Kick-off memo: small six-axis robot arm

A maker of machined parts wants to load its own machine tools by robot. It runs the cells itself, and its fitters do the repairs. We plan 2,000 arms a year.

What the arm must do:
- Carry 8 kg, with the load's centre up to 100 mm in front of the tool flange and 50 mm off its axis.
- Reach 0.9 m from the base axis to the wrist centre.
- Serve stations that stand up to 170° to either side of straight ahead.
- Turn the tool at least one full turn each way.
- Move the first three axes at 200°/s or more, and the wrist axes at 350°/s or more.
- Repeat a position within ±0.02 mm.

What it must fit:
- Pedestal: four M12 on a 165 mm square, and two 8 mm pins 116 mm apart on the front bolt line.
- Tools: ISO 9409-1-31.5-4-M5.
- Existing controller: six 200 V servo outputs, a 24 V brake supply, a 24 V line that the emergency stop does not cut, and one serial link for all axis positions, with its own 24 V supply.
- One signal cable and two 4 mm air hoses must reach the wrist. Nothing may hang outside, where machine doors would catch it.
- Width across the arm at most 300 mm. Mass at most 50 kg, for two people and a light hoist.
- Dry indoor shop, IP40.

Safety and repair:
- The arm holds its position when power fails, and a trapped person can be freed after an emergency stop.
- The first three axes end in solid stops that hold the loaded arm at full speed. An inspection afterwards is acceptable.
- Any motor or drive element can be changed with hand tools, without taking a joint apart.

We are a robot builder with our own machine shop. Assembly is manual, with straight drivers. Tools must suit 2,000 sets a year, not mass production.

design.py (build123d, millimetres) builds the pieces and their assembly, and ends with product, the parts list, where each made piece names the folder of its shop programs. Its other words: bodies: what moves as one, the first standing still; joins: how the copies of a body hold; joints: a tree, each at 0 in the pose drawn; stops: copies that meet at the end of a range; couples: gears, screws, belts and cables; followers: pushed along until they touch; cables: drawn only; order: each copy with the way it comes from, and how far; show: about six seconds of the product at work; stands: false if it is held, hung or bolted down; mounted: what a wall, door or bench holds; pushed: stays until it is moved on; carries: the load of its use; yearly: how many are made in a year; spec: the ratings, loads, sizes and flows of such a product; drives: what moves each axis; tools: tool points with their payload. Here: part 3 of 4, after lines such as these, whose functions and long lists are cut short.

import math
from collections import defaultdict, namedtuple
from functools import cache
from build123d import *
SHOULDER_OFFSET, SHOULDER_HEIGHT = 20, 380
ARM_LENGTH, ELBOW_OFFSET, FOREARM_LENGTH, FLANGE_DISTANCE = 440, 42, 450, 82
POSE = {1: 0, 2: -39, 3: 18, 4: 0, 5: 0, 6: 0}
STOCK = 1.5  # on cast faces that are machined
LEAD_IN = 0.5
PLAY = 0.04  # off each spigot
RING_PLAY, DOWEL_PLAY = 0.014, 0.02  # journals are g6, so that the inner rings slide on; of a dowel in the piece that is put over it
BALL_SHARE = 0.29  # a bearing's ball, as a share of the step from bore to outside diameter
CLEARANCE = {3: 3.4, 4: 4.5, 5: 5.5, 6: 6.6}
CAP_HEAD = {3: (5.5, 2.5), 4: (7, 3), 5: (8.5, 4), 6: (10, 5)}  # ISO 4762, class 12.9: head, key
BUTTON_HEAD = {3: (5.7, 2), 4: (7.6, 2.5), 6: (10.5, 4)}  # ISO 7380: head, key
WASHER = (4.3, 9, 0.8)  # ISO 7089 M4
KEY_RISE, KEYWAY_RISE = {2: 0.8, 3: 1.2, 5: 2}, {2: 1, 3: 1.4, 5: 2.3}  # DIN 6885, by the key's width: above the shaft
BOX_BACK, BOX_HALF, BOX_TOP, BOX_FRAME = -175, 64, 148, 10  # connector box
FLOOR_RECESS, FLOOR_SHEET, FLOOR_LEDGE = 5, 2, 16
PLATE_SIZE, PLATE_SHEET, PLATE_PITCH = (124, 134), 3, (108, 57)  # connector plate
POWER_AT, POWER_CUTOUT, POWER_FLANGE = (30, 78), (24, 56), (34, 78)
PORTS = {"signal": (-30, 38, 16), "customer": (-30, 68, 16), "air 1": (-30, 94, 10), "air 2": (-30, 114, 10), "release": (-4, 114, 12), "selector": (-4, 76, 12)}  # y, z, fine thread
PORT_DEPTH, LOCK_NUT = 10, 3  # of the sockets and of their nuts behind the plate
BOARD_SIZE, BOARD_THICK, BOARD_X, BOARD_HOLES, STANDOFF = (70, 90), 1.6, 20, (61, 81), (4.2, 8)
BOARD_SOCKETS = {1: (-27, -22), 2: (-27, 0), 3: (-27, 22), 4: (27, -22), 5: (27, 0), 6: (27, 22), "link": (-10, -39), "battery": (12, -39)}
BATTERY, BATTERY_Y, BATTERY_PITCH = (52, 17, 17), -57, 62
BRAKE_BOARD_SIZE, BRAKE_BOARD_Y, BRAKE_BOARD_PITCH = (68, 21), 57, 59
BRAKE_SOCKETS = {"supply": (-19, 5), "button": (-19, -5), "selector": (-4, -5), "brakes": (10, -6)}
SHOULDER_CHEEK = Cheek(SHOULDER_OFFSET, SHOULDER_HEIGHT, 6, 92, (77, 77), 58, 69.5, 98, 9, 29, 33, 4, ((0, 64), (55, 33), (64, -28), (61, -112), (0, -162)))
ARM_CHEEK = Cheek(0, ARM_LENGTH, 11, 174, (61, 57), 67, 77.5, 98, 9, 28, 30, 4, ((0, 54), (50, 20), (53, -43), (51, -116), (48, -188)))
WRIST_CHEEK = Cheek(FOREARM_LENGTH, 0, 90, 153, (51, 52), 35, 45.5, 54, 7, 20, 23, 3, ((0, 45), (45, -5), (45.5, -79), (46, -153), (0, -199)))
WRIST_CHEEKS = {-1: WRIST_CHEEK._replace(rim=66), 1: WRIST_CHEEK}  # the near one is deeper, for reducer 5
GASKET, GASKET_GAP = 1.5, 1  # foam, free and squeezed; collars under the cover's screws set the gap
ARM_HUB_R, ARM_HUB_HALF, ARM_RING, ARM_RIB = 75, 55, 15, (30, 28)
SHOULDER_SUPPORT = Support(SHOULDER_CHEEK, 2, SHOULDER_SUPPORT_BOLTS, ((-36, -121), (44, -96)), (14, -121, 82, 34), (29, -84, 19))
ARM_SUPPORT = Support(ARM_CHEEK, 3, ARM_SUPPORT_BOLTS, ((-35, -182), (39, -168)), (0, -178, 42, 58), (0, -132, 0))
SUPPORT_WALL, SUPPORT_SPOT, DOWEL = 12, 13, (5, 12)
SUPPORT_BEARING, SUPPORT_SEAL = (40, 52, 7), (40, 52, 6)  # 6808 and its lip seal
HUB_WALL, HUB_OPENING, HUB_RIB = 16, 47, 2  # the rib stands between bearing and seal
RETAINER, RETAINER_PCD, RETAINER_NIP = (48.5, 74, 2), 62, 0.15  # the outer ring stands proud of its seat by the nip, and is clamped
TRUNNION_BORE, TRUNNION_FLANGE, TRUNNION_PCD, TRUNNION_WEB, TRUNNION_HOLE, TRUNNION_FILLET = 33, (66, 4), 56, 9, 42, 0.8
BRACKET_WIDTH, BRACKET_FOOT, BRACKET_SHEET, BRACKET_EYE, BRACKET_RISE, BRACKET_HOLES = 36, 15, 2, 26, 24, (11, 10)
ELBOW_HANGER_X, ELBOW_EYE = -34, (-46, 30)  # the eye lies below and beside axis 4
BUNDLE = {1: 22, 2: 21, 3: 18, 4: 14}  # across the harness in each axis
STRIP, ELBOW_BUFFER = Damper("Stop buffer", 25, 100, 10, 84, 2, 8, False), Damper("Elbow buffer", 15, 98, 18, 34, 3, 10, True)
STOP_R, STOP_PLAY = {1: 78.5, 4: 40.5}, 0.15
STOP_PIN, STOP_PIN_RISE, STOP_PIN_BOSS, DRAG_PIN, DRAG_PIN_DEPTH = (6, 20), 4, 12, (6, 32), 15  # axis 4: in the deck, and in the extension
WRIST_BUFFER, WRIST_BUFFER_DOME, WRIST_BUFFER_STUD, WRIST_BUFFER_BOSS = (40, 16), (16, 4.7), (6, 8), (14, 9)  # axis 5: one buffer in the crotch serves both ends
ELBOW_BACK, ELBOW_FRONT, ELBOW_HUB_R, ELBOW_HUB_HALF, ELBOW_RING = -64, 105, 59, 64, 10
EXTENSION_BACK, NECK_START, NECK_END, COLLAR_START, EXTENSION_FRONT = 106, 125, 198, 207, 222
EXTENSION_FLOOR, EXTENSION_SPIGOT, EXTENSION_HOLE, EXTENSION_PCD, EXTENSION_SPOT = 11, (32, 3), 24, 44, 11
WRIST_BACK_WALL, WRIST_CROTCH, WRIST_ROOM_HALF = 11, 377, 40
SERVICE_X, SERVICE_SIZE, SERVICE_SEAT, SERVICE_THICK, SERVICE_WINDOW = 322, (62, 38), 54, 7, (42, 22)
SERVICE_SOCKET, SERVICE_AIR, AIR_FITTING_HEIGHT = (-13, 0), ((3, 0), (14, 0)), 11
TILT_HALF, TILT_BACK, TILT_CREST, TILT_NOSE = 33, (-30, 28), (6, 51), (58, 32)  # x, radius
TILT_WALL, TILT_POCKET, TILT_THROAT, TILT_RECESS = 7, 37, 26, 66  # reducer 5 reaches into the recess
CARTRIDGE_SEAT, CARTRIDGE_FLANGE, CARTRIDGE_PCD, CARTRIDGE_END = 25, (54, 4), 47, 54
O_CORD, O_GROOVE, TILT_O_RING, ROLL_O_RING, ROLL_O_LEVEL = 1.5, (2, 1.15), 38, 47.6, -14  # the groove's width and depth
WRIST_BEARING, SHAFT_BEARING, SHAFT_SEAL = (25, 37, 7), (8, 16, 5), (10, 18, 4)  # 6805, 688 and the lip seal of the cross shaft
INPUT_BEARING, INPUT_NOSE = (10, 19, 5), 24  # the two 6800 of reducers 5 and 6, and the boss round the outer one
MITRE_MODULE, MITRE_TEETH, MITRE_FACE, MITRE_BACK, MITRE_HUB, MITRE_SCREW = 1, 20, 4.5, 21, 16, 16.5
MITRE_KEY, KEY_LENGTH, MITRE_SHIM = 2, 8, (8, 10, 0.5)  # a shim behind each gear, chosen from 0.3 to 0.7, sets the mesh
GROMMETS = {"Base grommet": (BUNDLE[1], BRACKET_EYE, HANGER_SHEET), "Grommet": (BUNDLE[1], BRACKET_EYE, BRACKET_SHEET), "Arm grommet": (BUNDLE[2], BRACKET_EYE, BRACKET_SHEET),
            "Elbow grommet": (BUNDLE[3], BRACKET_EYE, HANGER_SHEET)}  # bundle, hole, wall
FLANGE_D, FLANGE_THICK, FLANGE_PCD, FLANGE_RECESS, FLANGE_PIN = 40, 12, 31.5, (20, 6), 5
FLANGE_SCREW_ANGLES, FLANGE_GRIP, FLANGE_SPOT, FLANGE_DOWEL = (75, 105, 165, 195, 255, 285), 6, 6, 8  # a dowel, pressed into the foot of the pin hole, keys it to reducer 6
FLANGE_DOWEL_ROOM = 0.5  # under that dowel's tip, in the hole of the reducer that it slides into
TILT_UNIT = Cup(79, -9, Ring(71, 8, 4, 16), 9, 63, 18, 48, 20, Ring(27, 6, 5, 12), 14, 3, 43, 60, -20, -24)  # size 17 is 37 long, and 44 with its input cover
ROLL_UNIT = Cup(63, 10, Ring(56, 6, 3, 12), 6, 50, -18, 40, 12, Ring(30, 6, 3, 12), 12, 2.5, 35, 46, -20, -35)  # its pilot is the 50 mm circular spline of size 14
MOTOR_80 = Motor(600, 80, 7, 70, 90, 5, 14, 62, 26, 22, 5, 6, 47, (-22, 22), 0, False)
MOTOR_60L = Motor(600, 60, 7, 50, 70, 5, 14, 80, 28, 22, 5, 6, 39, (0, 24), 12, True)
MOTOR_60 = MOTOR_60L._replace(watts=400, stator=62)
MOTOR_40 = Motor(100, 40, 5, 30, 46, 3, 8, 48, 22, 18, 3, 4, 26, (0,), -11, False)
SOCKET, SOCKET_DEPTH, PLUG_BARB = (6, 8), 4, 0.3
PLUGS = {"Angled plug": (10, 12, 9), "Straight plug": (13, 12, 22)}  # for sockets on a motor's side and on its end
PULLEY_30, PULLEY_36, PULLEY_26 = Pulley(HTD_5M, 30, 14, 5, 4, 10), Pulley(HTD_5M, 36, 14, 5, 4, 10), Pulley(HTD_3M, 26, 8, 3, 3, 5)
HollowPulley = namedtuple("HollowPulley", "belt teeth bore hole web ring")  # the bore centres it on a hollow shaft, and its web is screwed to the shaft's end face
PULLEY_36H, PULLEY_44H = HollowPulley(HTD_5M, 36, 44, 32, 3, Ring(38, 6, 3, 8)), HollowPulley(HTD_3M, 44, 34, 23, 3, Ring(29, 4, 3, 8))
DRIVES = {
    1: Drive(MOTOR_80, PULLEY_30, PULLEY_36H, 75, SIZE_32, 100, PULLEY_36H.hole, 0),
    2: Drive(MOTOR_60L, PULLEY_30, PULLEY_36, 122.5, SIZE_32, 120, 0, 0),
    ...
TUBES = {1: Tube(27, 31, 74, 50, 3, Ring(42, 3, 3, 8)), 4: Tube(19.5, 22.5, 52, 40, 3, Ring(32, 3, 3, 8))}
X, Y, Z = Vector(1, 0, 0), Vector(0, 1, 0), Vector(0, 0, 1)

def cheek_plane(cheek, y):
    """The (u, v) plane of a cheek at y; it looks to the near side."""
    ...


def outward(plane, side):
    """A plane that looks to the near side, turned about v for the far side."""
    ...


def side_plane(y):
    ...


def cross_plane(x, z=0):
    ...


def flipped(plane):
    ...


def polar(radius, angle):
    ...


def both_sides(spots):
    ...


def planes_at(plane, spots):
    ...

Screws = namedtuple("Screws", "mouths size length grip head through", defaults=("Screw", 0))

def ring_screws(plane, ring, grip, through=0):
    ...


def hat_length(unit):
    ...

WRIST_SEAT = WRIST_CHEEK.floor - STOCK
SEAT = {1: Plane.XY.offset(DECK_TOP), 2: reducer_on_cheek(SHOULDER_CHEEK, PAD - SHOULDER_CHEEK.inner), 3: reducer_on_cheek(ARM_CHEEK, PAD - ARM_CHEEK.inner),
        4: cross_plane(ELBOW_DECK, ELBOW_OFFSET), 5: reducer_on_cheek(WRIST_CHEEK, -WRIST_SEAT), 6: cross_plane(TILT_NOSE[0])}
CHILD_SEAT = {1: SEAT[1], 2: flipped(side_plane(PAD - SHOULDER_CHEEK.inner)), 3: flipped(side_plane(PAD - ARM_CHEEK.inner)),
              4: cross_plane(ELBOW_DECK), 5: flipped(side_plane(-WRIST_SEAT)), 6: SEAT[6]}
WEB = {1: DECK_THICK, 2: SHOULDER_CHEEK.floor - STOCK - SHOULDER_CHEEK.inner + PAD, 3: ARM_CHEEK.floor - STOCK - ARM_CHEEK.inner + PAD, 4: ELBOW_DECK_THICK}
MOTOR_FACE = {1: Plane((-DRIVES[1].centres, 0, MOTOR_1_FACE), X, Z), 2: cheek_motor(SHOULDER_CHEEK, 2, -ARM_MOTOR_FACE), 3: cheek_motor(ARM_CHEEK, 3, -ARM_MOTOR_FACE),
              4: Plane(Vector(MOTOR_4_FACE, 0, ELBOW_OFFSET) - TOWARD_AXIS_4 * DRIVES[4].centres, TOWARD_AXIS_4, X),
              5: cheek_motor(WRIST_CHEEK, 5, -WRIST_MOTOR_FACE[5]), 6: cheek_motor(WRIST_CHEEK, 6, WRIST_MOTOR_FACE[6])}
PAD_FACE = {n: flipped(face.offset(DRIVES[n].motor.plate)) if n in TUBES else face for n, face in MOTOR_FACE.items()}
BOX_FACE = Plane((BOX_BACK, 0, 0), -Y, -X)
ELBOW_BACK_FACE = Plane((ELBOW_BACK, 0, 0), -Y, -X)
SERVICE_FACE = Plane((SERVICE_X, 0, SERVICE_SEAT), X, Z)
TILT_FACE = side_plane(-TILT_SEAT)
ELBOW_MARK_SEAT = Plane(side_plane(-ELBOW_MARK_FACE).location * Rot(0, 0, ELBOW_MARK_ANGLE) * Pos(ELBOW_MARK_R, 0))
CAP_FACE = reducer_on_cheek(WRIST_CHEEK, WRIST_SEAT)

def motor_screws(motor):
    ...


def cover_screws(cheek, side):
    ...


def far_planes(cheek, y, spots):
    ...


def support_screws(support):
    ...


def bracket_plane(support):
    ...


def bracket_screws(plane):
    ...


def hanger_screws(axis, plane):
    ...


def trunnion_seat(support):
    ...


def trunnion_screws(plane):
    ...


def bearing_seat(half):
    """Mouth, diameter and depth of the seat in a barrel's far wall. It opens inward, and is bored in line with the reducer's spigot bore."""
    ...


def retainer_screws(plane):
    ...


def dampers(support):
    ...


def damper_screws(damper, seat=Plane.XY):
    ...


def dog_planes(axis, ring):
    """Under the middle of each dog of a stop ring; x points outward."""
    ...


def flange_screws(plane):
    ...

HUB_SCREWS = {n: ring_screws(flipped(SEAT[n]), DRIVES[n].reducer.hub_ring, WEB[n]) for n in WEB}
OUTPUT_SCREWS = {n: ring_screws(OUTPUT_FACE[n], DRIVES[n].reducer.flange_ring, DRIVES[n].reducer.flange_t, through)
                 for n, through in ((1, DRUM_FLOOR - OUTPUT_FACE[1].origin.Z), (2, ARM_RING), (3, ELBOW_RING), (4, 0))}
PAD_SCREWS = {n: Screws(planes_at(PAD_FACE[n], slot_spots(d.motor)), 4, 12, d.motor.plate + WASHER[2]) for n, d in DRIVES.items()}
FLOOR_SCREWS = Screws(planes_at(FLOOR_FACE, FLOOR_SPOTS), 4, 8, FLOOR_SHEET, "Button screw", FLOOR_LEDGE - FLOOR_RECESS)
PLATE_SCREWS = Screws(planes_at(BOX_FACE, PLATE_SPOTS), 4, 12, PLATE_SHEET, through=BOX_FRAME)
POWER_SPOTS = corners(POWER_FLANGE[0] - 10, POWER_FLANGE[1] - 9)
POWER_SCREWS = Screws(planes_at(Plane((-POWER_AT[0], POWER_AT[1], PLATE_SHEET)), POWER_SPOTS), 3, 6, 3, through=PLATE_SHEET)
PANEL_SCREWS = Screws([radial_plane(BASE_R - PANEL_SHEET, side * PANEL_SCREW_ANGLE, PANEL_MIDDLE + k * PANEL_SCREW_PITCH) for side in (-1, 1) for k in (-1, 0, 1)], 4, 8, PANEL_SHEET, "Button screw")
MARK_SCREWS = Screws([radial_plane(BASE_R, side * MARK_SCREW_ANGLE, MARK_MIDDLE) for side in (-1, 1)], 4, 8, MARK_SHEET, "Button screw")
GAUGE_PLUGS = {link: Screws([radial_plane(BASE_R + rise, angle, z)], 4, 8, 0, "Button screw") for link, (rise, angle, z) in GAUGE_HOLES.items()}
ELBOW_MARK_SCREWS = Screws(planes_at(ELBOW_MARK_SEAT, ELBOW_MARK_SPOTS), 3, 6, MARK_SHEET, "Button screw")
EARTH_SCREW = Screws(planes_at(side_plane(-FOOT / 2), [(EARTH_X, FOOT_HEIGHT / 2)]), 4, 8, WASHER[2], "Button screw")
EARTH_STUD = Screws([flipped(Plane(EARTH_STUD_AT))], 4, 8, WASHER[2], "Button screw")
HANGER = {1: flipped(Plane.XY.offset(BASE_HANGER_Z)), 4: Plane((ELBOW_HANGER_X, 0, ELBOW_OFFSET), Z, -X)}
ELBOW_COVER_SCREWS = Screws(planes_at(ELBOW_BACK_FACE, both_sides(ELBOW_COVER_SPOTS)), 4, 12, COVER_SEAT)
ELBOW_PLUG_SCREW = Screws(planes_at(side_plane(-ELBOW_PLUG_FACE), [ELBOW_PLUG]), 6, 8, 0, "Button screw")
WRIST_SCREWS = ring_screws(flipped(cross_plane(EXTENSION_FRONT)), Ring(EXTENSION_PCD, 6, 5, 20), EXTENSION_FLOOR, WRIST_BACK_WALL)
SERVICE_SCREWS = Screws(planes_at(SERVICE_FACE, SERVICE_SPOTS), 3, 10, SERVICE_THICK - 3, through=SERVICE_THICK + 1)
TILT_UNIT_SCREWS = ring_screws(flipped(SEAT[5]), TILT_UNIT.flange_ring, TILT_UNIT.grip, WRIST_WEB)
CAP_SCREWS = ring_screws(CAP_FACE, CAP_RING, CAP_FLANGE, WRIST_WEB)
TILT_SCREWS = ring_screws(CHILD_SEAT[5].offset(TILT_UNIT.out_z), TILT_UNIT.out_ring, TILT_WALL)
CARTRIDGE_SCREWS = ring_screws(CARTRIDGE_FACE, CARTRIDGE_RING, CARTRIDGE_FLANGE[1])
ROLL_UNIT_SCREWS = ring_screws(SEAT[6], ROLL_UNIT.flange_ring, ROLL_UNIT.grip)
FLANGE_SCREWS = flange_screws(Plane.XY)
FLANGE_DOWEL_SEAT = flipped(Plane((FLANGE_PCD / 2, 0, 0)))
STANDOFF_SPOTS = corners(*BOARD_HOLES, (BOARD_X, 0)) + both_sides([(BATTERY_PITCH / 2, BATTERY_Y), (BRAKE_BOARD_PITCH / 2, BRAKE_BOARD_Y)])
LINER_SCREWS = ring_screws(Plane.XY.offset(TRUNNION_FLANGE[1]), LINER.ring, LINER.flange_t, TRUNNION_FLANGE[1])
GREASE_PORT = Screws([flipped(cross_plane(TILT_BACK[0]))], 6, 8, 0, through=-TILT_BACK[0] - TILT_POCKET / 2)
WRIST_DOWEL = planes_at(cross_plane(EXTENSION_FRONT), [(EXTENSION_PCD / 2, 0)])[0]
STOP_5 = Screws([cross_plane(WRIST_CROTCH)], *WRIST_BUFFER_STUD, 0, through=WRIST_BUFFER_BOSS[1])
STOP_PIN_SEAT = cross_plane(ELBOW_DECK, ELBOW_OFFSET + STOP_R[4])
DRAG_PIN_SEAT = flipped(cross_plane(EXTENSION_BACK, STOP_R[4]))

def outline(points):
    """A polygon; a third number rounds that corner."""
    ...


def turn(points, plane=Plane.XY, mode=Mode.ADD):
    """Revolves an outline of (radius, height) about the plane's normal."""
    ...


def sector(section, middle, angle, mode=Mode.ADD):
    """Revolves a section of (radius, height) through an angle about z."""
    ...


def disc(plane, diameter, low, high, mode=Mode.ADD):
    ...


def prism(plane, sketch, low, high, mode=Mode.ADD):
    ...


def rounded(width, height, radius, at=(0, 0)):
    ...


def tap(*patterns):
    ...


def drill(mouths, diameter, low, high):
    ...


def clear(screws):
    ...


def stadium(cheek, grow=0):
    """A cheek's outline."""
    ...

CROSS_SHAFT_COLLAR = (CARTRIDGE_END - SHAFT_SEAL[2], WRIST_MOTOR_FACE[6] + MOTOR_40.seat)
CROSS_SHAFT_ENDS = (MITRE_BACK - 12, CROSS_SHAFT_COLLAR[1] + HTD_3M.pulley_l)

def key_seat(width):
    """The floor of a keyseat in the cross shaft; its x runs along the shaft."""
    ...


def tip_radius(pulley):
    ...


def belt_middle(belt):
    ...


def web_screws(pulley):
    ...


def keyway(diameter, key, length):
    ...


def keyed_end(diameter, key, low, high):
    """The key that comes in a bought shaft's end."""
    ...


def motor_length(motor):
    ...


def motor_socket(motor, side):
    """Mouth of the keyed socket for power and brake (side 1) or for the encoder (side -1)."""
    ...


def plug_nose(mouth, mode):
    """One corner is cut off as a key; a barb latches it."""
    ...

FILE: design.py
def make_encoder(motor):
    end, r = -motor_length(motor), 0.36 * motor.frame
    with BuildPart() as encoder:
        turn([(0, end), (r, end, 2), (r, end + motor.encoder), (0, end + motor.encoder)])
        for side in (-1, 1):
            mouth = motor_socket(motor, side)
            if not motor.end_sockets:
                prism(mouth, rounded(motor.frame / 4.5, motor.encoder - 6, 1), -motor.frame / 4, 0)
            plug_nose(mouth, Mode.SUBTRACT)
        disc(Plane.XY, motor.shaft + 3.5, end + motor.encoder / 2 - 1, 0, Mode.SUBTRACT)
    return encoder.part


def driven_plane(axis):
    """The flange side of the driven pulley, in the link that carries the motor."""
    drive = DRIVES[axis]
    return flipped(planes_at(MOTOR_FACE[axis], [(drive.centres, 0, drive.motor.seat + drive.driven.belt.pulley_l)])[0])


def input_span(axis):
    """Where pulley or gear lies along a reducer's axis."""
    if axis == 6:
        return CROSS_SHAFT_ENDS[0] - TILT_NOSE[0], MITRE_BACK - TILT_NOSE[0]
    ends = (driven_plane(axis).offset(k) for k in (0, DRIVES[axis].driven.belt.pulley_l))
    return sorted(round(SEAT[axis].to_local_coords(end.origin).Z, 3) for end in ends)


def race(radius, middle, play=0):
    """The vee of a crossed-roller bearing, going up."""
    return [(radius + play, middle - 2), (radius + play + 2, middle), (radius + play, middle + 2)]


def hub_screws(unit, web):
    return ring_screws(flipped(Plane.XY), unit.hub_ring, web)


def back_screws(axis):
    """The tapped holes in the back of a hat unit, for a cable tube."""
    unit = DRIVES[axis].reducer
    back = Plane.XY.offset(hat_length(unit) + unit.spigot_l)
    return [ring_screws(back, TUBES[axis].ring, TUBES[axis].flange_t)] if axis in TUBES else []


def shaft_screws(axis):
    """The tapped holes in the end face of a hollow input shaft."""
    pulley = DRIVES[axis].driven
    return [ring_screws(flipped(Plane.XY.offset(input_span(axis)[0] + pulley.web)), pulley.ring, pulley.web)] if DRIVES[axis].hollow else []


def input_journal(axis):
    """The radius of a reducer's input shaft in its bearings."""
    drive = DRIVES[axis]
    return drive.driven.bore / 2 + (0.5 if drive.hollow else 1.5) if axis in WEB else INPUT_BEARING[0] / 2


def make_hat_spline(axis):
    """Circular spline, inner ring of the output bearing and input bearing housing."""
    unit, shaft, nose = DRIVES[axis].reducer, input_journal(axis) + 0.03, input_span(axis)[1] + 2
    gear, pilot, top = unit.gear_d / 2 + 0.5, (unit.pilot - PLAY) / 2, hat_length(unit) - 2.2
    with BuildPart() as spline:
        turn([(shaft, nose), (pilot - 1, nose), (pilot, nose + 1), (pilot, 0), (unit.hub_d / 2, 0), (unit.hub_d / 2, unit.hub_l - 0.2), (gear + 4, unit.hub_l - 0.2),
              *race(gear + 4, unit.hub_l + 3), (gear + 4, top), (gear, top), (gear, 2), (shaft, 2)])
        tap(hub_screws(unit, WEB[axis]))
    return spline.part


def make_hat_flexspline(axis):
    """Flexspline, outer ring of the output bearing and back cover."""
    drive = DRIVES[axis]
    unit, top, hole = drive.reducer, hat_length(drive.reducer), TUBES[axis].outside / 2 + 0.1 if drive.hollow else 0
    gear, spigot, back, cord = unit.gear_d / 2, (unit.spigot - PLAY) / 2, top + unit.spigot_l, unit.o_ring / 2
    with BuildPart() as flexspline:
        turn([(hole, back), (hole, top - 4), (gear - 0.8, top - 4), (gear - 0.8, 3), (gear, 3), (gear, top - 2), (gear + 4.53, top - 2), *race(gear + 4.5, unit.hub_l + 3, 0.03)[::-1],
              (gear + 4.53, unit.hub_l), (unit.flange_d / 2, unit.hub_l), (unit.flange_d / 2, top), (cord + O_GROOVE[0], top), (cord + O_GROOVE[0], top - O_GROOVE[1]), (cord, top - O_GROOVE[1]), (cord, top),
              (spigot, top), (spigot, back - LEAD_IN), (spigot - LEAD_IN, back)])
        clear(ring_screws(flipped(Plane.XY.offset(top)), unit.flange_ring, unit.flange_t))
        tap(*back_screws(axis))
        if axis == 4:
            drill(planes_at(Plane.XY, [(0, STOP_R[4])]), DRAG_PIN[0] + PLAY, unit.hub_l, top)
    return flexspline.part


def make_wave_generator(axis):
    drive, (low, high), journal = DRIVES[axis], input_span(axis), input_journal(axis)
    unit, hole, end = drive.reducer, drive.hollow / 2, (drive.driven.bore - RING_PLAY) / 2
    cam = unit.gear_d / 2 - 0.85
    start, top = (2.1, hat_length(unit) - 4.1) if axis in WEB else (cup_floor(unit) + 1, cup_bottom(unit))
    if drive.hollow:  # the pulley seats on the end face, clear of the shoulder
        low, high = low + drive.driven.web, high + 1
    with BuildPart() as generator:
        turn([(hole, low), (end - LEAD_IN, low), (end, low + LEAD_IN), (end, high), (journal, high), (journal, start), (cam, start), (cam, start + cam / 3.5),
              (journal, start + cam / 3.5), (journal, top), (hole, top)])
        if drive.hollow:
            tap(*shaft_screws(axis))
        else:
            keyed_end(drive.driven.bore, MITRE_KEY if axis == 6 else drive.driven.key, low, high)
        if axis not in WEB:
            input_bearing(unit.nose_z + 1)
            input_bearing(top)
    return generator.part


def input_bearing(level, play=0, mode=Mode.ADD):
    # Its rings are drawn as one with the shaft and the housing of the unit
    width = INPUT_BEARING[2]
    disc(Plane.XY, ring_split(INPUT_BEARING) + play, level - play, level + width + play, mode)
    ball_race(INPUT_BEARING, play, mode, level)


def cup_floor(unit):
    return unit.case_z + 2


def cup_bottom(unit):
    return unit.out_z - 10


def cup_output_screws(unit):
    face = Plane.XY.offset(unit.out_z)
    return ring_screws(face, unit.out_ring, TILT_WALL) if unit is TILT_UNIT else flange_screws(face)


def make_cup_spline(unit):
    """Housing with the circular spline, the outer ring of the output bearing and the input cover."""
    floor, top, out, gear = cup_floor(unit), max(unit.flange_z, unit.pilot_z), unit.out_d / 2, unit.gear_d / 2 + 0.5
    shaft, head_side = INPUT_BEARING[0] / 2 + 0.5, Plane.XY if unit.flange_z > 0 else flipped(Plane.XY)
    with BuildPart() as spline:
        disc(Plane.XY, unit.flange_d, *sorted((0, unit.flange_z)))
        disc(Plane.XY, unit.pilot - PLAY, *sorted((0, unit.pilot_z)))
        rims = spline.edges().filter_by(GeomType.CIRCLE).group_by(Axis.Z)
        chamfer(rims[0] + rims[-1], LEAD_IN)
        disc(Plane.XY, unit.case_d, unit.case_z, 0)
        disc(Plane.XY, INPUT_NOSE, unit.nose_z, unit.case_z)
        input_bearing(unit.nose_z + 1, PLAY, Mode.SUBTRACT)
        turn([(0, unit.nose_z), (shaft, unit.nose_z), (shaft, floor), (gear, floor), (gear, cup_bottom(unit) - 0.2), (out + 0.03, cup_bottom(unit) - 0.2),
              *race(out, top - 4, 0.03), (out + 0.03, top), (0, top)], mode=Mode.SUBTRACT)
        screws = ring_screws(head_side, unit.flange_ring, unit.grip)
        clear(screws)
        drill(screws.mouths, CAP_HEAD[screws.size][0] + 0.4, unit.grip, 20)
        if unit is ROLL_UNIT:
            sector(rounded(2 * O_CORD, O_GROOVE[0], 0, (ROLL_O_RING / 2 + O_CORD, ROLL_O_LEVEL)), 0, 360, Mode.SUBTRACT)
    return spline.part


def make_cup_flexspline(unit):
    floor, bottom, out, gear, spigot = cup_floor(unit) + 1, cup_bottom(unit), unit.out_d / 2, unit.gear_d / 2, (unit.spigot - PLAY) / 2
    tip = unit.out_z + unit.spigot_l
    with BuildPart() as flexspline:
        turn([(0, bottom), (gear - 0.8, bottom), (gear - 0.8, floor), (gear, floor), (gear, bottom), (out, bottom), *race(out, max(unit.flange_z, unit.pilot_z) - 4),
              (out, unit.out_z), (spigot, unit.out_z), (spigot, tip - LEAD_IN), (spigot - LEAD_IN, tip), (0, tip)])
        input_bearing(bottom, PLAY, Mode.SUBTRACT)
        tap(cup_output_screws(unit))
        if unit is ROLL_UNIT:
            drill(planes_at(Plane.XY.offset(unit.out_z), [(FLANGE_PCD / 2, 0)]), FLANGE_PIN + DOWEL_PLAY, -FLANGE_DOWEL / 2 - FLANGE_DOWEL_ROOM, 0)
    return flexspline.part


def belt_length(drive):
    pitch = drive.driver.belt.pitch
    return pitch * round(2 * drive.centres / pitch + (drive.driver.teeth + drive.driven.teeth) / 2)


def make_belt(axis):
    # Only the belt's back is drawn; its teeth lie in the pulleys' grooves
    drive = DRIVES[axis]
    belt, loop = drive.driver.belt, WRIST_CHEEK._replace(length=drive.centres, radii=(tip_radius(drive.driver), tip_radius(drive.driven)))
    with BuildPart() as part:
        with BuildSketch(Plane.XY.rotated((0, 0, 90))):
            add(stadium(loop, belt.back))
            add(stadium(loop), mode=Mode.SUBTRACT)
        extrude(amount=belt.width / 2, both=True)
    return part.part


def make_mitre_gear():
    """The apex of the pitch cone is the origin."""
    m, pitch_r = MITRE_MODULE, MITRE_MODULE * MITRE_TEETH / 2
    toe = 1 - MITRE_FACE / (pitch_r * math.sqrt(2))

    def heel(height):
        return Vector(pitch_r + height / math.sqrt(2), 0, pitch_r - height / math.sqrt(2))

    flank = ((-1.5 * m, 0.95 * m), (-0.6 * m, 0.87 * m), (0, 0.72 * m), (0.5 * m, 0.53 * m), (m, 0.28 * m))  # height, half thickness
    tooth = [heel(h) + Y * t for h, t in flank] + [heel(h) - Y * t for h, t in flank[::-1]]
    root, hole, back = heel(-1.25 * m), SHAFT_BEARING[0] / 2, MITRE_BACK - MITRE_SHIM[2]
    with BuildPart() as gear:
        turn([(hole, root.Z * toe), (root.X * toe, root.Z * toe), (root.X, root.Z), (MITRE_HUB / 2, 2 * pitch_r - MITRE_HUB / 2 + 0.3), (MITRE_HUB / 2, back), (hole, back)])
        with PolarLocations(0, MITRE_TEETH):
            add(Solid.make_loft([Wire.make_polygon([p * k for p in tooth]) for k in (1, toe)], ruled=True))
        keyway(SHAFT_BEARING[0], MITRE_KEY, back)
        disc(cross_plane(0, MITRE_SCREW), 3, 0, MITRE_HUB, Mode.SUBTRACT)
    return gear.part


def make_gear_shim():
    """It is open on one side, to pass the key."""
    with BuildPart() as shim:
        add(make_sleeve(*MITRE_SHIM))
        keyway(MITRE_SHIM[1], MITRE_KEY, MITRE_SHIM[2])
    return shim.part


def ring_split(bearing):
    return bearing[0] + 0.32 * (bearing[1] - bearing[0])


def make_sleeve(inside, outside, length, edge=0):
    with BuildPart() as sleeve:
        disc(Plane.XY, outside, 0, length)
        if edge:
            chamfer(sleeve.edges().filter_by(GeomType.CIRCLE), edge)
        if inside:
            disc(Plane.XY, inside, 0, length, Mode.SUBTRACT)
    return sleeve.part


def ball_race(bearing, play=0, mode=Mode.ADD, level=0):
    # The balls, which keep the two rings together, are drawn as one bead on the inner ring
    inside, outside, width = bearing
    with BuildPart(mode=Mode.PRIVATE) as bead:
        Torus((inside + outside) / 4, (BALL_SHARE * (outside - inside) + play) / 2)
    add(Pos(0, 0, level + width / 2) * bead.part, mode=mode)


def make_inner_ring(bearing):
    with BuildPart() as ring:
        add(make_sleeve(bearing[0], ring_split(bearing), bearing[2]))
        ball_race(bearing)
    return ring.part


def make_outer_ring(bearing):
    with BuildPart() as ring:
        add(make_sleeve(ring_split(bearing) + 0.4, bearing[1], bearing[2], 0.3))
        ball_race(bearing, PLAY, Mode.SUBTRACT)
    return ring.part


def make_lip_seal(shaft, seat, width):
    lip, outside = shaft / 2 - 0.2, seat / 2 + 0.1
    with BuildPart() as seal:
        turn([(outside - 1.5, 0), (outside, 0), (outside, width), (lip + 1.5, width), (lip, 2), (lip + 0.8, 1), (lip + 2, 1), (lip + 2.6, width - 1.5), (outside - 1.5, width - 1.5)])
    return seal.part


def make_o_ring(inside):
    with BuildPart() as ring:
        Torus((inside + O_CORD) / 2, O_CORD / 2)
    return ring.part


def make_damper():
    # Steel backing and polyurethane as one solid
    screws = damper_screws(STRIP)
    with BuildPart() as damper:
        prism(Plane.XY, rounded(STRIP.width, STRIP.length, 3), 0, STRIP.height)
        chamfer(damper.edges().group_by(Axis.Z)[-1], 1)
        clear(screws)
        drill(screws.mouths, BUTTON_HEAD[screws.size][0] + 1, STRIP.foot, STRIP.height)
    return damper.part


def make_wrist_buffer():
    # Steel stud and polyurethane dome as one solid
    (diameter, height), (crown, fall) = WRIST_BUFFER, WRIST_BUFFER_DOME
    with BuildPart() as buffer:
        turn([*shank(*WRIST_BUFFER_STUD), (diameter / 2, 0), (diameter / 2, height - fall, 2), (crown / 2, height, 10), (0, height)])
    return buffer.part


def make_forearm_grommet():
    """A slit plug for the bore in the wrist fork's back wall, with a neck for the tie."""
    inside, plug, length = BUNDLE[4] / 2, EXTENSION_SPIGOT[0] / 2 + 0.2, WRIST_BACK_WALL - EXTENSION_SPIGOT[1] - 1
    with BuildPart() as grommet:
        turn([(inside, -length, 3), (plug - 1, -length), (plug, 1 - length), (plug, 0), (plug + 2, 0), (plug + 2, 2, 1), (inside + 2, 2), (inside + 2, 7), (inside, 7, 1)])
    return grommet.part


def make_grommet(bundle, hole, wall):
    inside, eye, t = bundle / 2, hole / 2, wall
    with BuildPart() as grommet:
        turn([(inside, -2, 1), (eye + 3, -2, 1), (eye + 3, 0), (eye, 0), (eye, t), (eye + 3, t), (eye + 3, t + 2, 1), (inside, t + 2, 1)])
    return grommet.part


def key_socket(across, top, depth):
    prism(Plane.XY, outline([polar(across / math.sqrt(3), 60 * k) for k in range(6)]), top - depth, top, Mode.SUBTRACT)


def shank(size, length):
    point = min(0.12 * size, 0.6)
    return [(0, -length), (size / 2 - point, -length), (size / 2, point - length), (size / 2, 0)]


def make_screw(size, length):
    head, key = CAP_HEAD[size]
    with BuildPart() as screw:
        turn([*shank(size, length), (head / 2, 0), (head / 2, 0.9 * size), (0.45 * head, size), (0, size)])
        key_socket(key, size, 0.55 * size)
    return screw.part


def make_button_screw(size, length):
    (head, key), height = BUTTON_HEAD[size], 0.55 * size
    with BuildPart() as screw:
        turn([*shank(size, length), (head / 2, 0), (head / 2, 0.15 * height), (0.455 * head, 0.4 * height), (0.25 * head, height), (0, height)])
        key_socket(key, height, 0.6 * height)
    return screw.part


def make_set_screw(size, length):
    with BuildPart() as screw:
        turn([*shank(size, length), (0, 0)])
        key_socket(size / 2, 0, size / 2)
    return screw.part


def make_power_inlet():
    """Rectangular panel housing with a 36-pole insert."""
    (width, height), flange = POWER_CUTOUT, POWER_SCREWS.grip
    with BuildPart() as inlet:
        prism(Plane.XY, rounded(*POWER_FLANGE, 3), 0, flange)
        prism(Plane.XY, rounded(width - 1, height - 1, 2), -PLATE_SHEET - PORT_DEPTH, 0)
        prism(Plane.XY, rounded(width + 4, height + 4, 4), flange, 24)
        prism(Plane.XY, rounded(width - 1, height - 1, 2), 12, 24, Mode.SUBTRACT)
        with Locations((0, 0, 16)), GridLocations(5, 5.5, 4, 9):
            Cylinder(0.8, 8)
        drill(planes_at(Plane.XY, POWER_SPOTS), CLEARANCE[3], 0, flange)
    return inlet.part


def make_panel_fitting(thread, behind, across, barrel, height, mouth):
    """A threaded socket, union or button: thread, hexagon, barrel."""
    with BuildPart() as fitting:
        disc(Plane.XY, thread, -behind, 0)
        prism(Plane.XY, outline([polar(across / math.sqrt(3), 60 * k + 30) for k in range(6)]), 0, 3)
        turn([(0, 3), (barrel / 2, 3), (barrel / 2, height, 0.8), (0, height)])
        disc(Plane.XY, mouth[0], height - mouth[1], height, Mode.SUBTRACT)
    return fitting.part


def make_brake_selector():
    """A rotary switch with a pointer knob; it chooses the brake that the release button frees."""
    with BuildPart() as selector:
        add(make_panel_fitting(12, PLATE_SHEET + PORT_DEPTH, 16, 15, 9, (10, 2)))
        prism(Plane.XY, outline([(-2, -6), (2, -6), (2, 3), (0, 6), (-2, 3)]), 6, 17)
    return selector.part


def make_lock_nut(thread):
    with BuildPart() as nut:
        with BuildSketch():
            RegularPolygon((thread + 3) / 2, 6, major_radius=False)
            Circle(thread / 2, mode=Mode.SUBTRACT)
        extrude(amount=LOCK_NUT)
    return nut.part


def make_battery():
    with BuildPart() as battery:
        prism(Plane.XY, rounded(BATTERY_PITCH + 8, 9, 4), 0, BOARD_THICK)
        prism(Plane.YZ, rounded(*BATTERY[1:], 4, (0, BATTERY[2] / 2)), -BATTERY[0] / 2, BATTERY[0] / 2)
        drill(planes_at(Plane.XY, both_sides([(BATTERY_PITCH / 2, 0)])), CLEARANCE[3], 0, BOARD_THICK)
    return battery.part


# ================================================================ where every copy stands, and the order in which they go together
LINKS = ("base", "shoulder", "lower arm", "elbow", "forearm", "tilt", "flange")
FRAME = {"base": Location(), "shoulder": Rot(0, 0, POSE[1])}
FRAME["lower arm"] = FRAME["shoulder"] * Pos(SHOULDER_OFFSET, 0, SHOULDER_HEIGHT) * Rot(0, POSE[2], 0)
FRAME["elbow"] = FRAME["lower arm"] * Pos(0, 0, ARM_LENGTH) * Rot(0, POSE[3], 0)
FRAME["forearm"] = FRAME["elbow"] * Pos(0, 0, ELBOW_OFFSET) * Rot(POSE[4], 0, 0)
FRAME["tilt"] = FRAME["forearm"] * Pos(FOREARM_LENGTH, 0, 0) * Rot(0, POSE[5], 0)
FRAME["flange"] = FRAME["tilt"] * Rot(POSE[6], 0, 0)
MOTOR_LINK = {n: LINKS[min(n, 5) - 1] for n in DRIVES}

PLACES, BODIES, JOINS, ENCODERS = defaultdict(list), {link: [] for link in LINKS}, [], {}


def on(link, plane):
    return Plane(FRAME[link] * plane.location)


def fit(piece, body, *planes):
    """Stands copies of a piece on these planes, and gives their names."""
    names = [f"{piece}-{len(PLACES[piece]) + k + 1}" for k in range(len(planes))]
    PLACES[piece] += [plane.location for plane in planes]
    BODIES.setdefault(body, []).extend(names)
    return names


def copies(piece, shape):
    return [place * shape for place in PLACES[piece]]


def xyz(vector):
    return [round(v, 4) for v in vector]


def put(names, way=None, travel=60):
    return [{"put": names} if way is None else {"put": names, "from": xyz(way), "travel": travel}]


def bench(name, steps, way, travel):
    """Built aside, then put in as one."""
    return [{"group": name, "steps": steps}] + put(["@" + name], way, travel)


def slide_on(piece, body, plane, travel=60):
    return put(fit(piece, body, plane), plane.z_dir, travel)


def press(names, host):
    JOINS.extend([name, host, "press"] for name in names)
    return names


def screw_in(screws, body, frame=None, washers=False, travel=60):
    seats = [Plane((frame or FRAME[body]) * mouth.offset(screws.grip).location) for mouth in screws.mouths]
    names = fit(f"{screws.head} M{screws.size}x{screws.length}", body, *seats)
    steps = put(fit("Washer M4", body, *(seat.offset(-WASHER[2]) for seat in seats)), seats[0].z_dir, travel) if washers else []
    for way in dict.fromkeys(tuple(xyz(seat.z_dir)) for seat in seats):
        steps += put([name for name, seat in zip(names, seats) if tuple(xyz(seat.z_dir)) == way], way, travel)
    return steps


def set_screw(body, plane, height, tip, size, length):
    top = Plane(plane.location * cross_plane(tip + length, height).location)
    return slide_on(f"Set screw M{size}x{length}", body, top, 30)


PULLEY_NAMES = {PULLEY_30: "Pulley 30", PULLEY_36: "Pulley 36", PULLEY_36H: "Hollow pulley 36", PULLEY_26: "Pulley 26", PULLEY_44H: "Hollow pulley 44"}
MOTOR_NAMES = {MOTOR_80: "Base motor", MOTOR_60L: "Shoulder motor", MOTOR_60: "Elbow motor", MOTOR_40: "Wrist motor"}


def fit_pulley(pulley, body, plane, way):
    steps = put(fit(PULLEY_NAMES[pulley], body, plane), way, 30)
    if isinstance(pulley, HollowPulley):
        return steps + screw_in(web_screws(pulley), body, plane.location, travel=30)
    return steps + set_screw(body, plane, belt_middle(pulley.belt), pulley.bore / 2 + KEY_RISE[pulley.key], pulley.screw, pulley.screw_l)


def motor_case_plane(axis):
    return Plane(MOTOR_FACE[axis].location * Rot(0, 0, DRIVES[axis].sockets))


def socket_mouth(axis, side):
    return Plane(motor_case_plane(axis).location * motor_socket(DRIVES[axis].motor, side).location)


def fit_motor(axis):
    """Motor, plate and pulley go in as one; the belt is tensioned before the plate's screws are drawn tight."""
    drive, link = DRIVES[axis], MOTOR_LINK[axis]
    motor, name, face, rotor = drive.motor, MOTOR_NAMES[drive.motor], on(link, MOTOR_FACE[axis]), f"rotor {axis}"
    case, way = on(link, motor_case_plane(axis)), on(link, PAD_FACE[axis]).z_dir
    ENCODERS[axis] = fit(f"{name} encoder", link, case)
    unit = put(fit(f"{name} stator", link, case) + fit(f"{name} brake", link, case) + ENCODERS[axis] + fit(f"{name} rotor", rotor, face))
    unit += slide_on(f"Motor plate {motor.frame}", link, face) + screw_in(motor_screws(motor), link, face.location, travel=140)
    unit += fit_pulley(drive.driver, rotor, face.offset(motor.seat), face.z_dir)
    belt, steps = fit(f"Belt {axis}", link, face.offset(motor.seat + belt_middle(drive.driver.belt))), bench(f"motor {axis}", unit, way, 170)
    if axis in TUBES:
        # The belt is hung on the reducer's pulley first, and the motor's pulley enters its loop
        steps = put(belt, way, 170) + steps
    else:
        steps += [{"put": belt, "in_place": "wound"}]
    return steps + screw_in(PAD_SCREWS[axis], link, washers=True, travel=150)


def fit_plugs(axis):
    """An angled plug comes in past the motor's end, and is pushed sideways into its socket."""
    link, straight = MOTOR_LINK[axis], DRIVES[axis].motor.end_sockets
    mouths = [on(link, socket_mouth(axis, side)) for side in (1, -1)]
    names, behind = fit("Straight plug" if straight else "Angled plug", link, *mouths), -on(link, MOTOR_FACE[axis]).z_dir
    JOINS.extend([name, *ENCODERS[axis], "snap"] for name in names)
    return put(names, behind, 90) if straight else [{"put": names, "path": [xyz(mouths[0].z_dir * (SOCKET_DEPTH + 1)), xyz(behind * 70)]}]


def reducer_unit(axis):
    """The three parts of the bought unit, with the pulley or the mitre gear on its input shaft."""
    parent, child, body = LINKS[axis - 1], LINKS[axis], f"wave generator {axis}"
    seat = on(parent, SEAT[axis])
    shaft = seat if axis == 6 else Plane(seat.origin, on(parent, MOTOR_FACE[axis]).x_dir, seat.z_dir)
    steps = put(fit(f"Circular spline {axis}", parent, seat) + fit(f"Flexspline {axis}", child, on(child, CHILD_SEAT[axis])) + fit(f"Wave generator {axis}", body, shaft))
    if axis == 6:
        return steps + fit_mitre_gear(body, on("tilt", cross_plane(0)))
    return steps + fit_pulley(DRIVES[axis].driven, body, on(parent, driven_plane(axis)), -seat.z_dir)


def fit_mitre_gear(body, plane):
    steps = put(fit("Gear shim", body, plane.offset(MITRE_BACK - MITRE_SHIM[2])), -plane.z_dir, 30)
    if body == "cross shaft":
        steps += fit_key(MITRE_KEY, plane)
    return steps + put(fit("Mitre gear", body, plane), -plane.z_dir, 30) + set_screw(body, plane, MITRE_SCREW, SHAFT_BEARING[0] / 2 + KEY_RISE[MITRE_KEY], 3, 4)


def fit_key(width, shaft):
    return slide_on(f"Key {width}", "cross shaft", Plane(shaft.location * key_seat(width).location), 30)


def fit_hat_unit(axis):
    """The reducer goes onto the link that it carries."""
    child, unit = LINKS[axis], DRIVES[axis].reducer
    seat, steps = on(child, CHILD_SEAT[axis]), reducer_unit(axis)
    steps += slide_on(f"O-ring {unit.o_ring}", child, seat.offset(hat_length(unit) - 0.4))
    if axis in TUBES:
        steps += slide_on("Base cable tube" if axis == 1 else "Forearm cable tube", child, seat.offset(hat_length(unit) + unit.spigot_l), 90)
        steps += screw_in(back_screws(axis)[0], child, seat.location)
    return bench(f"reducer {axis}", steps, -seat.z_dir, 110) + screw_in(OUTPUT_SCREWS[axis], child, travel=100)


def fit_link(axis, steps):
    """A link with its reducer is pushed along its axis onto the link before it."""
    link = LINKS[axis - 1]
    return bench(f"{LINKS[axis]} unit", steps, on(link, SEAT[axis]).z_dir, 200) + screw_in(HUB_SCREWS[axis], link, travel=180)


def fit_grommet(name, link, eye):
    return [{"put": fit(name, link, eye), "in_place": "threaded"}]


def fit_hanger(axis, name):
    link = LINKS[axis - 1]
    return slide_on(f"{name} cable hanger", link, on(link, HANGER[axis]), 130) + screw_in(hanger_screws(axis, HANGER[axis]), link, travel=130)


def bracket_eye(support):
    return on(LINKS[support.axis - 1], Plane(bracket_plane(support).location * Plane((0, 0, BRACKET_RISE), X, Y).location))


def fit_pin(piece, link, mouth, depth, host):
    seat = on(link, mouth)
    return put(press(fit(piece, link, seat.offset(-depth)), host), seat.z_dir)


def fit_dampers(support):
    link, steps = LINKS[support.axis - 1], []
    for damper, seat in dampers(support):
        steps += slide_on(damper.name, link, on(link, seat)) + screw_in(damper_screws(damper, seat), link, washers=damper.washers)
    return steps


def fit_stop_ring(axis, name, plane, way):
    """The dogs are bonded to the buffer's ends; a blow only presses these joints shut."""
    body = f"stop ring {axis}"
    ring = fit(f"{name} stop ring", body, plane)
    steps = put(ring)
    for seat in dog_planes(axis, plane):
        dog = fit(f"{name} stop dog", body, seat)
        JOINS.append([*dog, *ring, "glue"])
        steps += put(dog, seat.x_dir, 30)
    return bench(body, steps, way, 60)


def fit_bearing(name, plane, outer_body, housing, inner_body):
    """The outer ring is pressed into its housing; the journal slides into the inner ring."""
    return press(fit(f"{name} outer ring", outer_body, plane), housing) + fit(f"{name} inner ring", inner_body, plane)

def fit_support_bearing(support, half, housing):
    link = LINKS[support.axis]
    seal = on(link, flipped(side_plane(half - SUPPORT_SEAL[2])))
    rings = fit_bearing("Support bearing", seal.offset(-HUB_RIB - SUPPORT_BEARING[2]), link, housing, LINKS[support.axis - 1])
    mouth = bearing_seat(half)[0]
    steps = put(rings, -seal.z_dir, 160) + slide_on("Bearing retainer", link, on(link, mouth.offset(RETAINER_NIP)), 160) + screw_in(retainer_screws(mouth), link, travel=160)
    return steps + put(press(fit("Lip seal", link, seal), housing), seal.z_dir)


def fit_support(support, piece, host):
    cheek, link = support.cheek, LINKS[support.axis - 1]
    dowels = fit("Dowel", link, *(on(link, plane) for plane in far_planes(cheek, cheek.inner - DOWEL[1] / 2, support.dowels)))
    seat, bracket = on(link, trunnion_seat(support)), bracket_plane(support)
    steps = put(press(dowels, host), Y) + put(fit(piece, link, on(link, Plane.XY)), Y, 70) + screw_in(support_screws(support), link)
    steps += slide_on("Trunnion", link, seat) + screw_in(trunnion_screws(Plane.XY), link, seat.location)
    steps += slide_on("Cable liner", link, seat.offset(TRUNNION_FLANGE[1])) + screw_in(LINER_SCREWS, link, seat.location)
    return steps + slide_on("Cable bracket", link, on(link, bracket)) + screw_in(bracket_screws(bracket), link)


def fit_covers(near, far, link, name):
    steps = []
    for side, cheek in ((-1, near), (1, far)):
        rim = on(link, outward(cheek_plane(cheek, side * cheek.rim), side))
        steps += slide_on(f"{name} gasket", link, rim) + slide_on(f"{name} cover", link, rim.offset(GASKET_GAP)) + screw_in(cover_screws(cheek, side), link)
    return steps


def casting(piece, link):
    return put(fit(piece, link, on(link, Plane.XY)))


# Set screws and the screws of pulleys, retainers, reducers and motors go in with medium thread locker; no join is listed for it
# Base, shoulder, lower arm and elbow, one on the other
ORDER = casting("Base", "base") + fit_stop_ring(1, "Base", SEAT[1].offset(STOCK), Z)
ORDER += fit_link(1, casting("Shoulder", "shoulder") + fit_hat_unit(1))
ORDER += fit_motor(1) + fit_hanger(1, "Base") + screw_in(EARTH_STUD, "base", washers=True, travel=160) + fit_dampers(SHOULDER_SUPPORT)
ORDER += fit_link(2, casting("Lower arm", "lower arm") + fit_support_bearing(SHOULDER_SUPPORT, ARM_HUB_HALF, "Lower arm-1") + fit_hat_unit(2))
ORDER += fit_support(SHOULDER_SUPPORT, "Shoulder support", "Shoulder-1") + fit_motor(2) + fit_dampers(ARM_SUPPORT)
elbow_steps = casting("Elbow housing", "elbow") + screw_in(ELBOW_PLUG_SCREW, "elbow") + slide_on("Elbow zero plate", "elbow", on("elbow", ELBOW_MARK_SEAT)) + screw_in(ELBOW_MARK_SCREWS, "elbow")
ORDER += fit_link(3, elbow_steps + fit_support_bearing(ARM_SUPPORT, ELBOW_HUB_HALF, "Elbow housing-1") + fit_hat_unit(3))
ORDER += fit_support(ARM_SUPPORT, "Arm support", "Lower arm-1") + fit_motor(3)
ORDER += fit_pin("Stop pin", "elbow", STOP_PIN_SEAT, STOP_PIN[1] - STOP_PIN_RISE, "Elbow housing-1")

# The wrist, on the bench. The cross shaft is turned by half a tooth, so that the mitre gears mesh.
TILT_AXIS = on("tilt", flipped(side_plane(0)))
CROSS = Plane(TILT_AXIS.location * Rot(0, 0, 180 / MITRE_TEETH))
TOOL_SEAT = on("flange", cross_plane(FLANGE_DISTANCE - FLANGE_THICK))
SERVICE = on("forearm", SERVICE_FACE)
cartridge_steps = put(fit("Gear cartridge", "tilt", TILT_AXIS))
for start, way in ((MITRE_BACK, -Y), (CROSS_SHAFT_COLLAR[0] - SHAFT_BEARING[2], Y)):
    cartridge_steps += put(fit_bearing("Shaft bearing", TILT_AXIS.offset(start), "tilt", "Gear cartridge-1", "cross shaft"), way)
cartridge_steps += slide_on("Cross shaft", "cross shaft", CROSS) + fit_mitre_gear("cross shaft", CROSS)
cartridge_steps += put(press(fit("Shaft seal", "tilt", TILT_AXIS.offset(CROSS_SHAFT_COLLAR[0])), "Gear cartridge-1"), Y) + fit_key(PULLEY_26.key, CROSS)
cartridge_steps += put(fit("Cartridge O-ring", "tilt", TILT_AXIS.offset(CARTRIDGE_SEAT - O_CORD / 2)), -Y)
wrist_steps = casting("Wrist fork", "forearm") + slide_on("Wrist buffer", "forearm", on("forearm", STOP_5.mouths[0]), 140)
tilt_steps = casting("Tilt body", "tilt") + slide_on("Grease plug", "tilt", on("tilt", GREASE_PORT.mouths[0]))
tilt_steps += slide_on("Tilt O-ring", "tilt", on("tilt", TILT_FACE.offset(O_CORD / 2 - O_GROOVE[1])))
wrist_steps += bench("tilt body", tilt_steps, TOOL_SEAT.z_dir, 100)
wrist_steps += bench("reducer 5", reducer_unit(5), -Y, 60) + screw_in(TILT_UNIT_SCREWS, "forearm") + screw_in(TILT_SCREWS, "tilt", travel=110)
wrist_steps += bench("gear cartridge", cartridge_steps, Y, 70) + screw_in(CARTRIDGE_SCREWS, "tilt")
cap_steps = put(fit("Bearing cap", "forearm", on("forearm", CAP_FACE)))
cap_steps += put(fit_bearing("Tilt bearing", TILT_AXIS.offset(WRIST_SEAT - WRIST_BEARING[2]), "forearm", "Bearing cap-1", "tilt"), -Y)
wrist_steps += bench("bearing cap", cap_steps, Y, 60) + screw_in(CAP_SCREWS, "forearm")
wrist_steps += fit_pulley(PULLEY_26, "cross shaft", flipped(CROSS.offset(CROSS_SHAFT_ENDS[1])), Y)
roll_steps = reducer_unit(6) + put(fit("Nose O-ring", "tilt", on("tilt", SEAT[6].offset(ROLL_O_LEVEL))), -TOOL_SEAT.z_dir)
wrist_steps += bench("reducer 6", roll_steps, TOOL_SEAT.z_dir, 70) + screw_in(ROLL_UNIT_SCREWS, "tilt")
# The flange lies on its tool face while its dowel is pressed in, so the reducer's bearing takes none of that force.
flange_steps = put(fit("Tool flange", "flange", TOOL_SEAT))
flange_steps += fit_pin("Flange dowel", "flange", Plane(SEAT[6].offset(ROLL_UNIT.out_z).location * FLANGE_DOWEL_SEAT.location), FLANGE_DOWEL / 2, "Tool flange-1")
wrist_steps += bench("tool flange", flange_steps, TOOL_SEAT.z_dir, 60) + screw_in(FLANGE_SCREWS, "flange", TOOL_SEAT.location)
wrist_steps += fit_pin("Dowel", "forearm", flipped(WRIST_DOWEL), DOWEL[1] / 2, "Wrist fork-1")
wrist_steps += put(fit("Extension", "forearm", on("forearm", Plane.XY)), -TOOL_SEAT.z_dir) + screw_in(WRIST_SCREWS, "forearm", travel=140)
wrist_steps += fit_pin("Drag pin", "forearm", DRAG_PIN_SEAT, DRAG_PIN_DEPTH, "Extension-1") + fit_hat_unit(4)
wrist_steps += fit_stop_ring(4, "Forearm", on("elbow", SEAT[4].offset(STOP_PLAY)), -TOOL_SEAT.z_dir)
ORDER += fit_link(4, wrist_steps) + fit_motor(4) + fit_hanger(4, "Elbow")

# The harness is drawn in from the base with all covers off, and its small plugs pass the tubes one by one. Each grommet lies
# behind a cover or plate, where the harness is tied to it with the axes at mid-travel. The cables themselves have no step
EYES = {1: HANGER[1], 2: bracket_eye(SHOULDER_SUPPORT), 3: bracket_eye(ARM_SUPPORT), 4: on("elbow", *planes_at(HANGER[4], [ELBOW_EYE])),
        5: on("forearm", cross_plane(EXTENSION_FRONT + WRIST_BACK_WALL))}
for grommet, link, eye in zip((*GROMMETS, "Forearm grommet"), LINKS, EYES.values()):
    ORDER += fit_grommet(grommet, link, eye)
press(["Forearm grommet-1"], "Wrist fork-1")
ORDER += fit_motor(5) + fit_motor(6)
for axis in DRIVES:
    ORDER += fit_plugs(axis)
service_steps = put(fit("Service plate", "forearm", SERVICE)) + slide_on("Wrist socket", "forearm", *planes_at(SERVICE.offset(SERVICE_THICK), [SERVICE_SOCKET]))
service_steps += put(fit("Air fitting", "forearm", *map(flipped, planes_at(SERVICE, SERVICE_AIR))), -SERVICE.z_dir)
ORDER += bench("service plate", service_steps, SERVICE.z_dir, 40) + screw_in(SERVICE_SCREWS, "forearm")

# Electrics of the base
BOTTOM = Plane.XY.offset(FLOOR_RECESS - FLOOR_SHEET)
BOARD_LEVEL = BOTTOM.offset(STANDOFF[1])
floor_steps = put(fit("Bottom plate", "base", BOTTOM)) + put(press(fit("Standoff", "base", *planes_at(BOTTOM, STANDOFF_SPOTS)), "Bottom plate-1"), -Z)
floor_steps += slide_on("Measurement board", "base", *planes_at(BOARD_LEVEL, [(BOARD_X, 0)])) + slide_on("Battery", "base", *planes_at(BOARD_LEVEL, [(0, BATTERY_Y)]))
floor_steps += slide_on("Brake board", "base", *planes_at(BOARD_LEVEL, [(0, BRAKE_BOARD_Y)]))
floor_steps += screw_in(Screws(planes_at(BOARD_LEVEL, STANDOFF_SPOTS), 3, 6, BOARD_THICK), "base")
ORDER += bench("bottom plate", floor_steps, -Z, 60) + screw_in(FLOOR_SCREWS, "base")
PLATE_FRONT = BOX_FACE.offset(PLATE_SHEET)
plate_steps = put(fit("Connector plate", "base", BOX_FACE)) + slide_on("Power inlet", "base", *planes_at(PLATE_FRONT, [(-POWER_AT[0], POWER_AT[1])]))
plate_steps += screw_in(POWER_SCREWS, "base", BOX_FACE.location)
for fitting, (port_y, port_z, port_thread) in zip(("Signal socket", "Signal socket", "Air union", "Air union", "Brake release button", "Brake selector"), PORTS.values()):
    plate_steps += slide_on(fitting, "base", *planes_at(PLATE_FRONT, [(-port_y, port_z)]))
    plate_steps += slide_on(f"Lock nut M{port_thread}", "base", flipped(*planes_at(BOX_FACE, [(-port_y, port_z)])))
ORDER += bench("connector plate", plate_steps, -X, 60) + screw_in(PLATE_SCREWS, "base")

# Covers
ORDER += put(fit("Side panel", "base", Plane.XY), -Y) + screw_in(PANEL_SCREWS, "base") + screw_in(GAUGE_PLUGS["base"], "base") + screw_in(EARTH_SCREW, "base", washers=True)
ORDER += put(fit("Zero plate", "shoulder", on("shoulder", Plane.XY)), -Y) + screw_in(MARK_SCREWS, "shoulder") + screw_in(GAUGE_PLUGS["shoulder"], "shoulder")
ORDER += fit_covers(SHOULDER_CHEEK, SHOULDER_CHEEK, "shoulder", "Shoulder") + fit_covers(ARM_CHEEK, ARM_CHEEK, "lower arm", "Arm") + fit_covers(*WRIST_CHEEKS.values(), "forearm", "Wrist")
ORDER += slide_on("Elbow cover", "elbow", on("elbow", ELBOW_BACK_FACE)) + screw_in(ELBOW_COVER_SCREWS, "elbow")


# ================================================================ harness
# Robot cables with fine strands and thin ETFE insulation; their cores are listed with the rails.
POWER_D, LEAD_D, HOSE_D, SIGNAL_D, WIRE_D = 7, 5, 4, 3, 1.5
LEAST_BEND, TRUNK_BEND, ELBOW_BEND = 3, 24, 19  # any cable's, in diameters; the bundle's before and after axis 3
SHOULDER_RUN, ARM_RUN = SHOULDER_CHEEK.floor + BRACKET_RISE, ARM_CHEEK.floor + BRACKET_RISE
# Each line's place in the bundle, and the bundle's middle in each axis: it thins as the motors' leads leave it.
LANES = {("power", 2): (-7.4, 0.7), ("encoder", 2): (-7.6, 5.7), ("power", 3): (-2.6, 5.9), ("encoder", 3): (8.1, 5), ("power", 4): (4.3, 3.7), ("encoder", 4): (-1.6, 0.1),
         ("power", 5): (6.7, -0.7), ("encoder", 5): (0.7, 2), ("power", 6): (4.7, -6.8), ("encoder", 6): (8, -4.5), "customer": (1.9, -1.8), "air 1": (-2.1, -3.9), "air 2": (0.2, -7.1)}
BUNDLE_MIDDLE = {1: (0, 0), 2: (1.6, 0.3), 3: (1.3, -1.7), 4: (2.8, -2.8)}
INNER_LANE, OUTER_LANE = 45, 53.5  # between motor 1 and the wall of the connector box


def corner(link, point, radius=0):
    """A route is a list of corners: the link that holds it there, the point, and the radius of its bend."""
    return link, (FRAME[link] * Pos(point)).position, radius


def in_cheek(link, u, v, y, radius=0):
    return corner(link, cheek_plane(SHOULDER_CHEEK if link == "shoulder" else ARM_CHEEK, y).from_local_coords((u, v)), radius)


# The bundle is tied once on each link, which leaves it 280, 520, 215 and 375 mm free in axes 1 to 4. There the jackets are
# stripped, and the screened cores lie loose in grease in a braided sleeve. In the extension it hangs in a slack bow.
TRUNK = [(axis, spot) for axis, spots in {
    1: (corner("base", (0, 0, 106)), corner("shoulder", (0, 0, 213), TRUNK_BEND), corner("shoulder", (62, 0, 215), TRUNK_BEND),
        in_cheek("shoulder", 42, -121, 28, TRUNK_BEND), in_cheek("shoulder", 42, -121, SHOULDER_RUN, TRUNK_BEND), in_cheek("shoulder", 0, 0, SHOULDER_RUN, TRUNK_BEND)),
    2: (corner("lower arm", (0, 8, 0), TRUNK_BEND), corner("lower arm", (-34, 12, 150), 60),
        in_cheek("lower arm", 0, -191, 40, TRUNK_BEND), in_cheek("lower arm", 0, -191, ARM_RUN, TRUNK_BEND), in_cheek("lower arm", 0, 0, ARM_RUN, TRUNK_BEND)),
    3: (corner("elbow", (0, 35, 0), ELBOW_BEND), corner("elbow", (-66, 26, -7.5), ELBOW_BEND)),
    4: (corner("elbow", (-66, 0, ELBOW_OFFSET), ELBOW_BEND), corner("forearm", (126, 0, 0), 30), corner("forearm", (162, 0, -20), 30),
        corner("forearm", (198, 0, 0), 30), corner("forearm", (248, 0, 0)))}.items() for spot in spots]


def strand(line):
    """One line of the bundle; it keeps its place through every bend."""
    across, route = [X, Y], []
    for k, (axis, (link, point, bend)) in enumerate(TRUNK):
        place = Vector(LANES[line]) - Vector(BUNDLE_MIDDLE[axis])
        offset = across[0] * place.X + across[1] * place.Y
        if not bend:
            route.append((link, point + offset, 0))
            continue
        before, after = (point - TRUNK[k - 1][1][1]).normalized(), (TRUNK[k + 1][1][1] - point).normalized()
        mitre, inward = (before + after).normalized(), (after - before * before.dot(after)).normalized()
        route.append((link, point + offset - before * (offset.dot(mitre) / before.dot(mitre)), bend - offset.dot(inward)))
        across = [way - mitre * (2 * way.dot(mitre)) for way in across]
    return route


def branch(line, beyond):
    """The leads of motors 2 to 4 leave the bundle this far beyond the grommet on their motor's own link."""
    axis, route = line[1], strand(line)
    count = sum(stage < axis for stage, _ in TRUNK) - 1
    (link, last, _), (_, following, _) = route[count - 1:count + 1]
    way = (following - last).normalized()
    return route[:count] + [(link, last + way * ((EYES[axis].origin - last).dot(way) + beyond), 0)]


def to_motor(axis, side, standoff):
    """Into the back of a straight plug, or the side of an angled one."""
    mouth = socket_mouth(axis, side)
    if DRIVES[axis].motor.end_sockets:
        end, way = mouth.offset(PLUGS["Straight plug"][2]).origin, mouth.z_dir
    else:
        _, height, length = PLUGS["Angled plug"]
        way = -mouth.y_dir if axis == 4 else mouth.y_dir
        end = mouth.offset(length / 2).origin + way * height / 2
    return [corner(MOTOR_LINK[axis], end + way * standoff), corner(MOTOR_LINK[axis], end)]


def from_port(y, z, lane, level, end):
    """From the back of the connector plate, past the side of motor 1."""
    return [corner("base", point) for point in ((BOX_BACK + PORT_DEPTH, y, z), (BOX_BACK + 22, y, z), (-122, lane, level), (end, lane, level))]


def to_board(middle, socket, level, pin=0):
    x, y = middle[0] + socket[0] + pin, middle[1] + socket[1]
    return [corner("base", (x, y, level)), corner("base", (x, y, BOARD_LEVEL.origin.Z + BOARD_THICK))]


def from_board(socket, level, pin=0):
    return to_board((BOARD_X, 0), BOARD_SOCKETS[socket], level, pin)[::-1]


def to_brake_board(socket, level, pin=0):
    return to_board((0, BRAKE_BOARD_Y), BRAKE_SOCKETS[socket], level, pin)


def rising(start, level, route):
    """Joins a lead in the base to its strand, by a bend at this height."""
    return start + [("base", Vector(route[0][1].X, route[0][1].Y, level), 0)] + route[1:]


def cable(diameter, colour, route):
    through = [[route[0][0], xyz(route[0][1]), xyz((route[1][1] - route[0][1]).normalized())]]
    for (_, last, _), (link, point, bend), (_, following, _) in zip(route, route[1:], route[2:]):
        before, after = (point - last).normalized(), (following - point).normalized()
        radius, half = max(bend, LEAST_BEND * diameter), math.radians(before.get_angle(after)) / 2
        reach, middle = radius * math.tan(half), point + (after - before).normalized() * (radius / math.cos(half) - radius)
        through += [[link, xyz(spot), xyz(way)] for spot, way in ((point - before * reach, before), (middle, (before + after).normalized()), (point + after * reach, after))]
    through.append([route[-1][0], xyz(route[-1][1]), xyz((route[-1][1] - route[-2][1]).normalized())])
    return {"d": diameter, "finish": f"{colour} plastic", "through": through}


def to_service(line, lane, level, spot, side, drop):
    x = SERVICE_X + spot[0]
    wrist = [corner("forearm", point) for point in ((272, side, 26), (x - 22, side, 26), (x, 0, 26), (x, 0, SERVICE_SEAT - drop))]
    return rising(from_port(*PORTS[line][:2], -lane, level, -8), level, strand(line) + wrist)


def battery_lead(pole):
    top, x = BOARD_LEVEL.origin.Z + BATTERY[2], pole * (BATTERY[0] / 2 - 3)
    return from_board("battery", top + 14, pole) + [corner("base", (x, BATTERY_Y, top + 14)), corner("base", (x, BATTERY_Y, top))]


def release_lead(pole):
    y, z, _ = PORTS["release"]
    return from_port(y + 2 * pole, z, INNER_LANE, 34 + pole, -36) + to_brake_board("button", 34 + pole, pole)
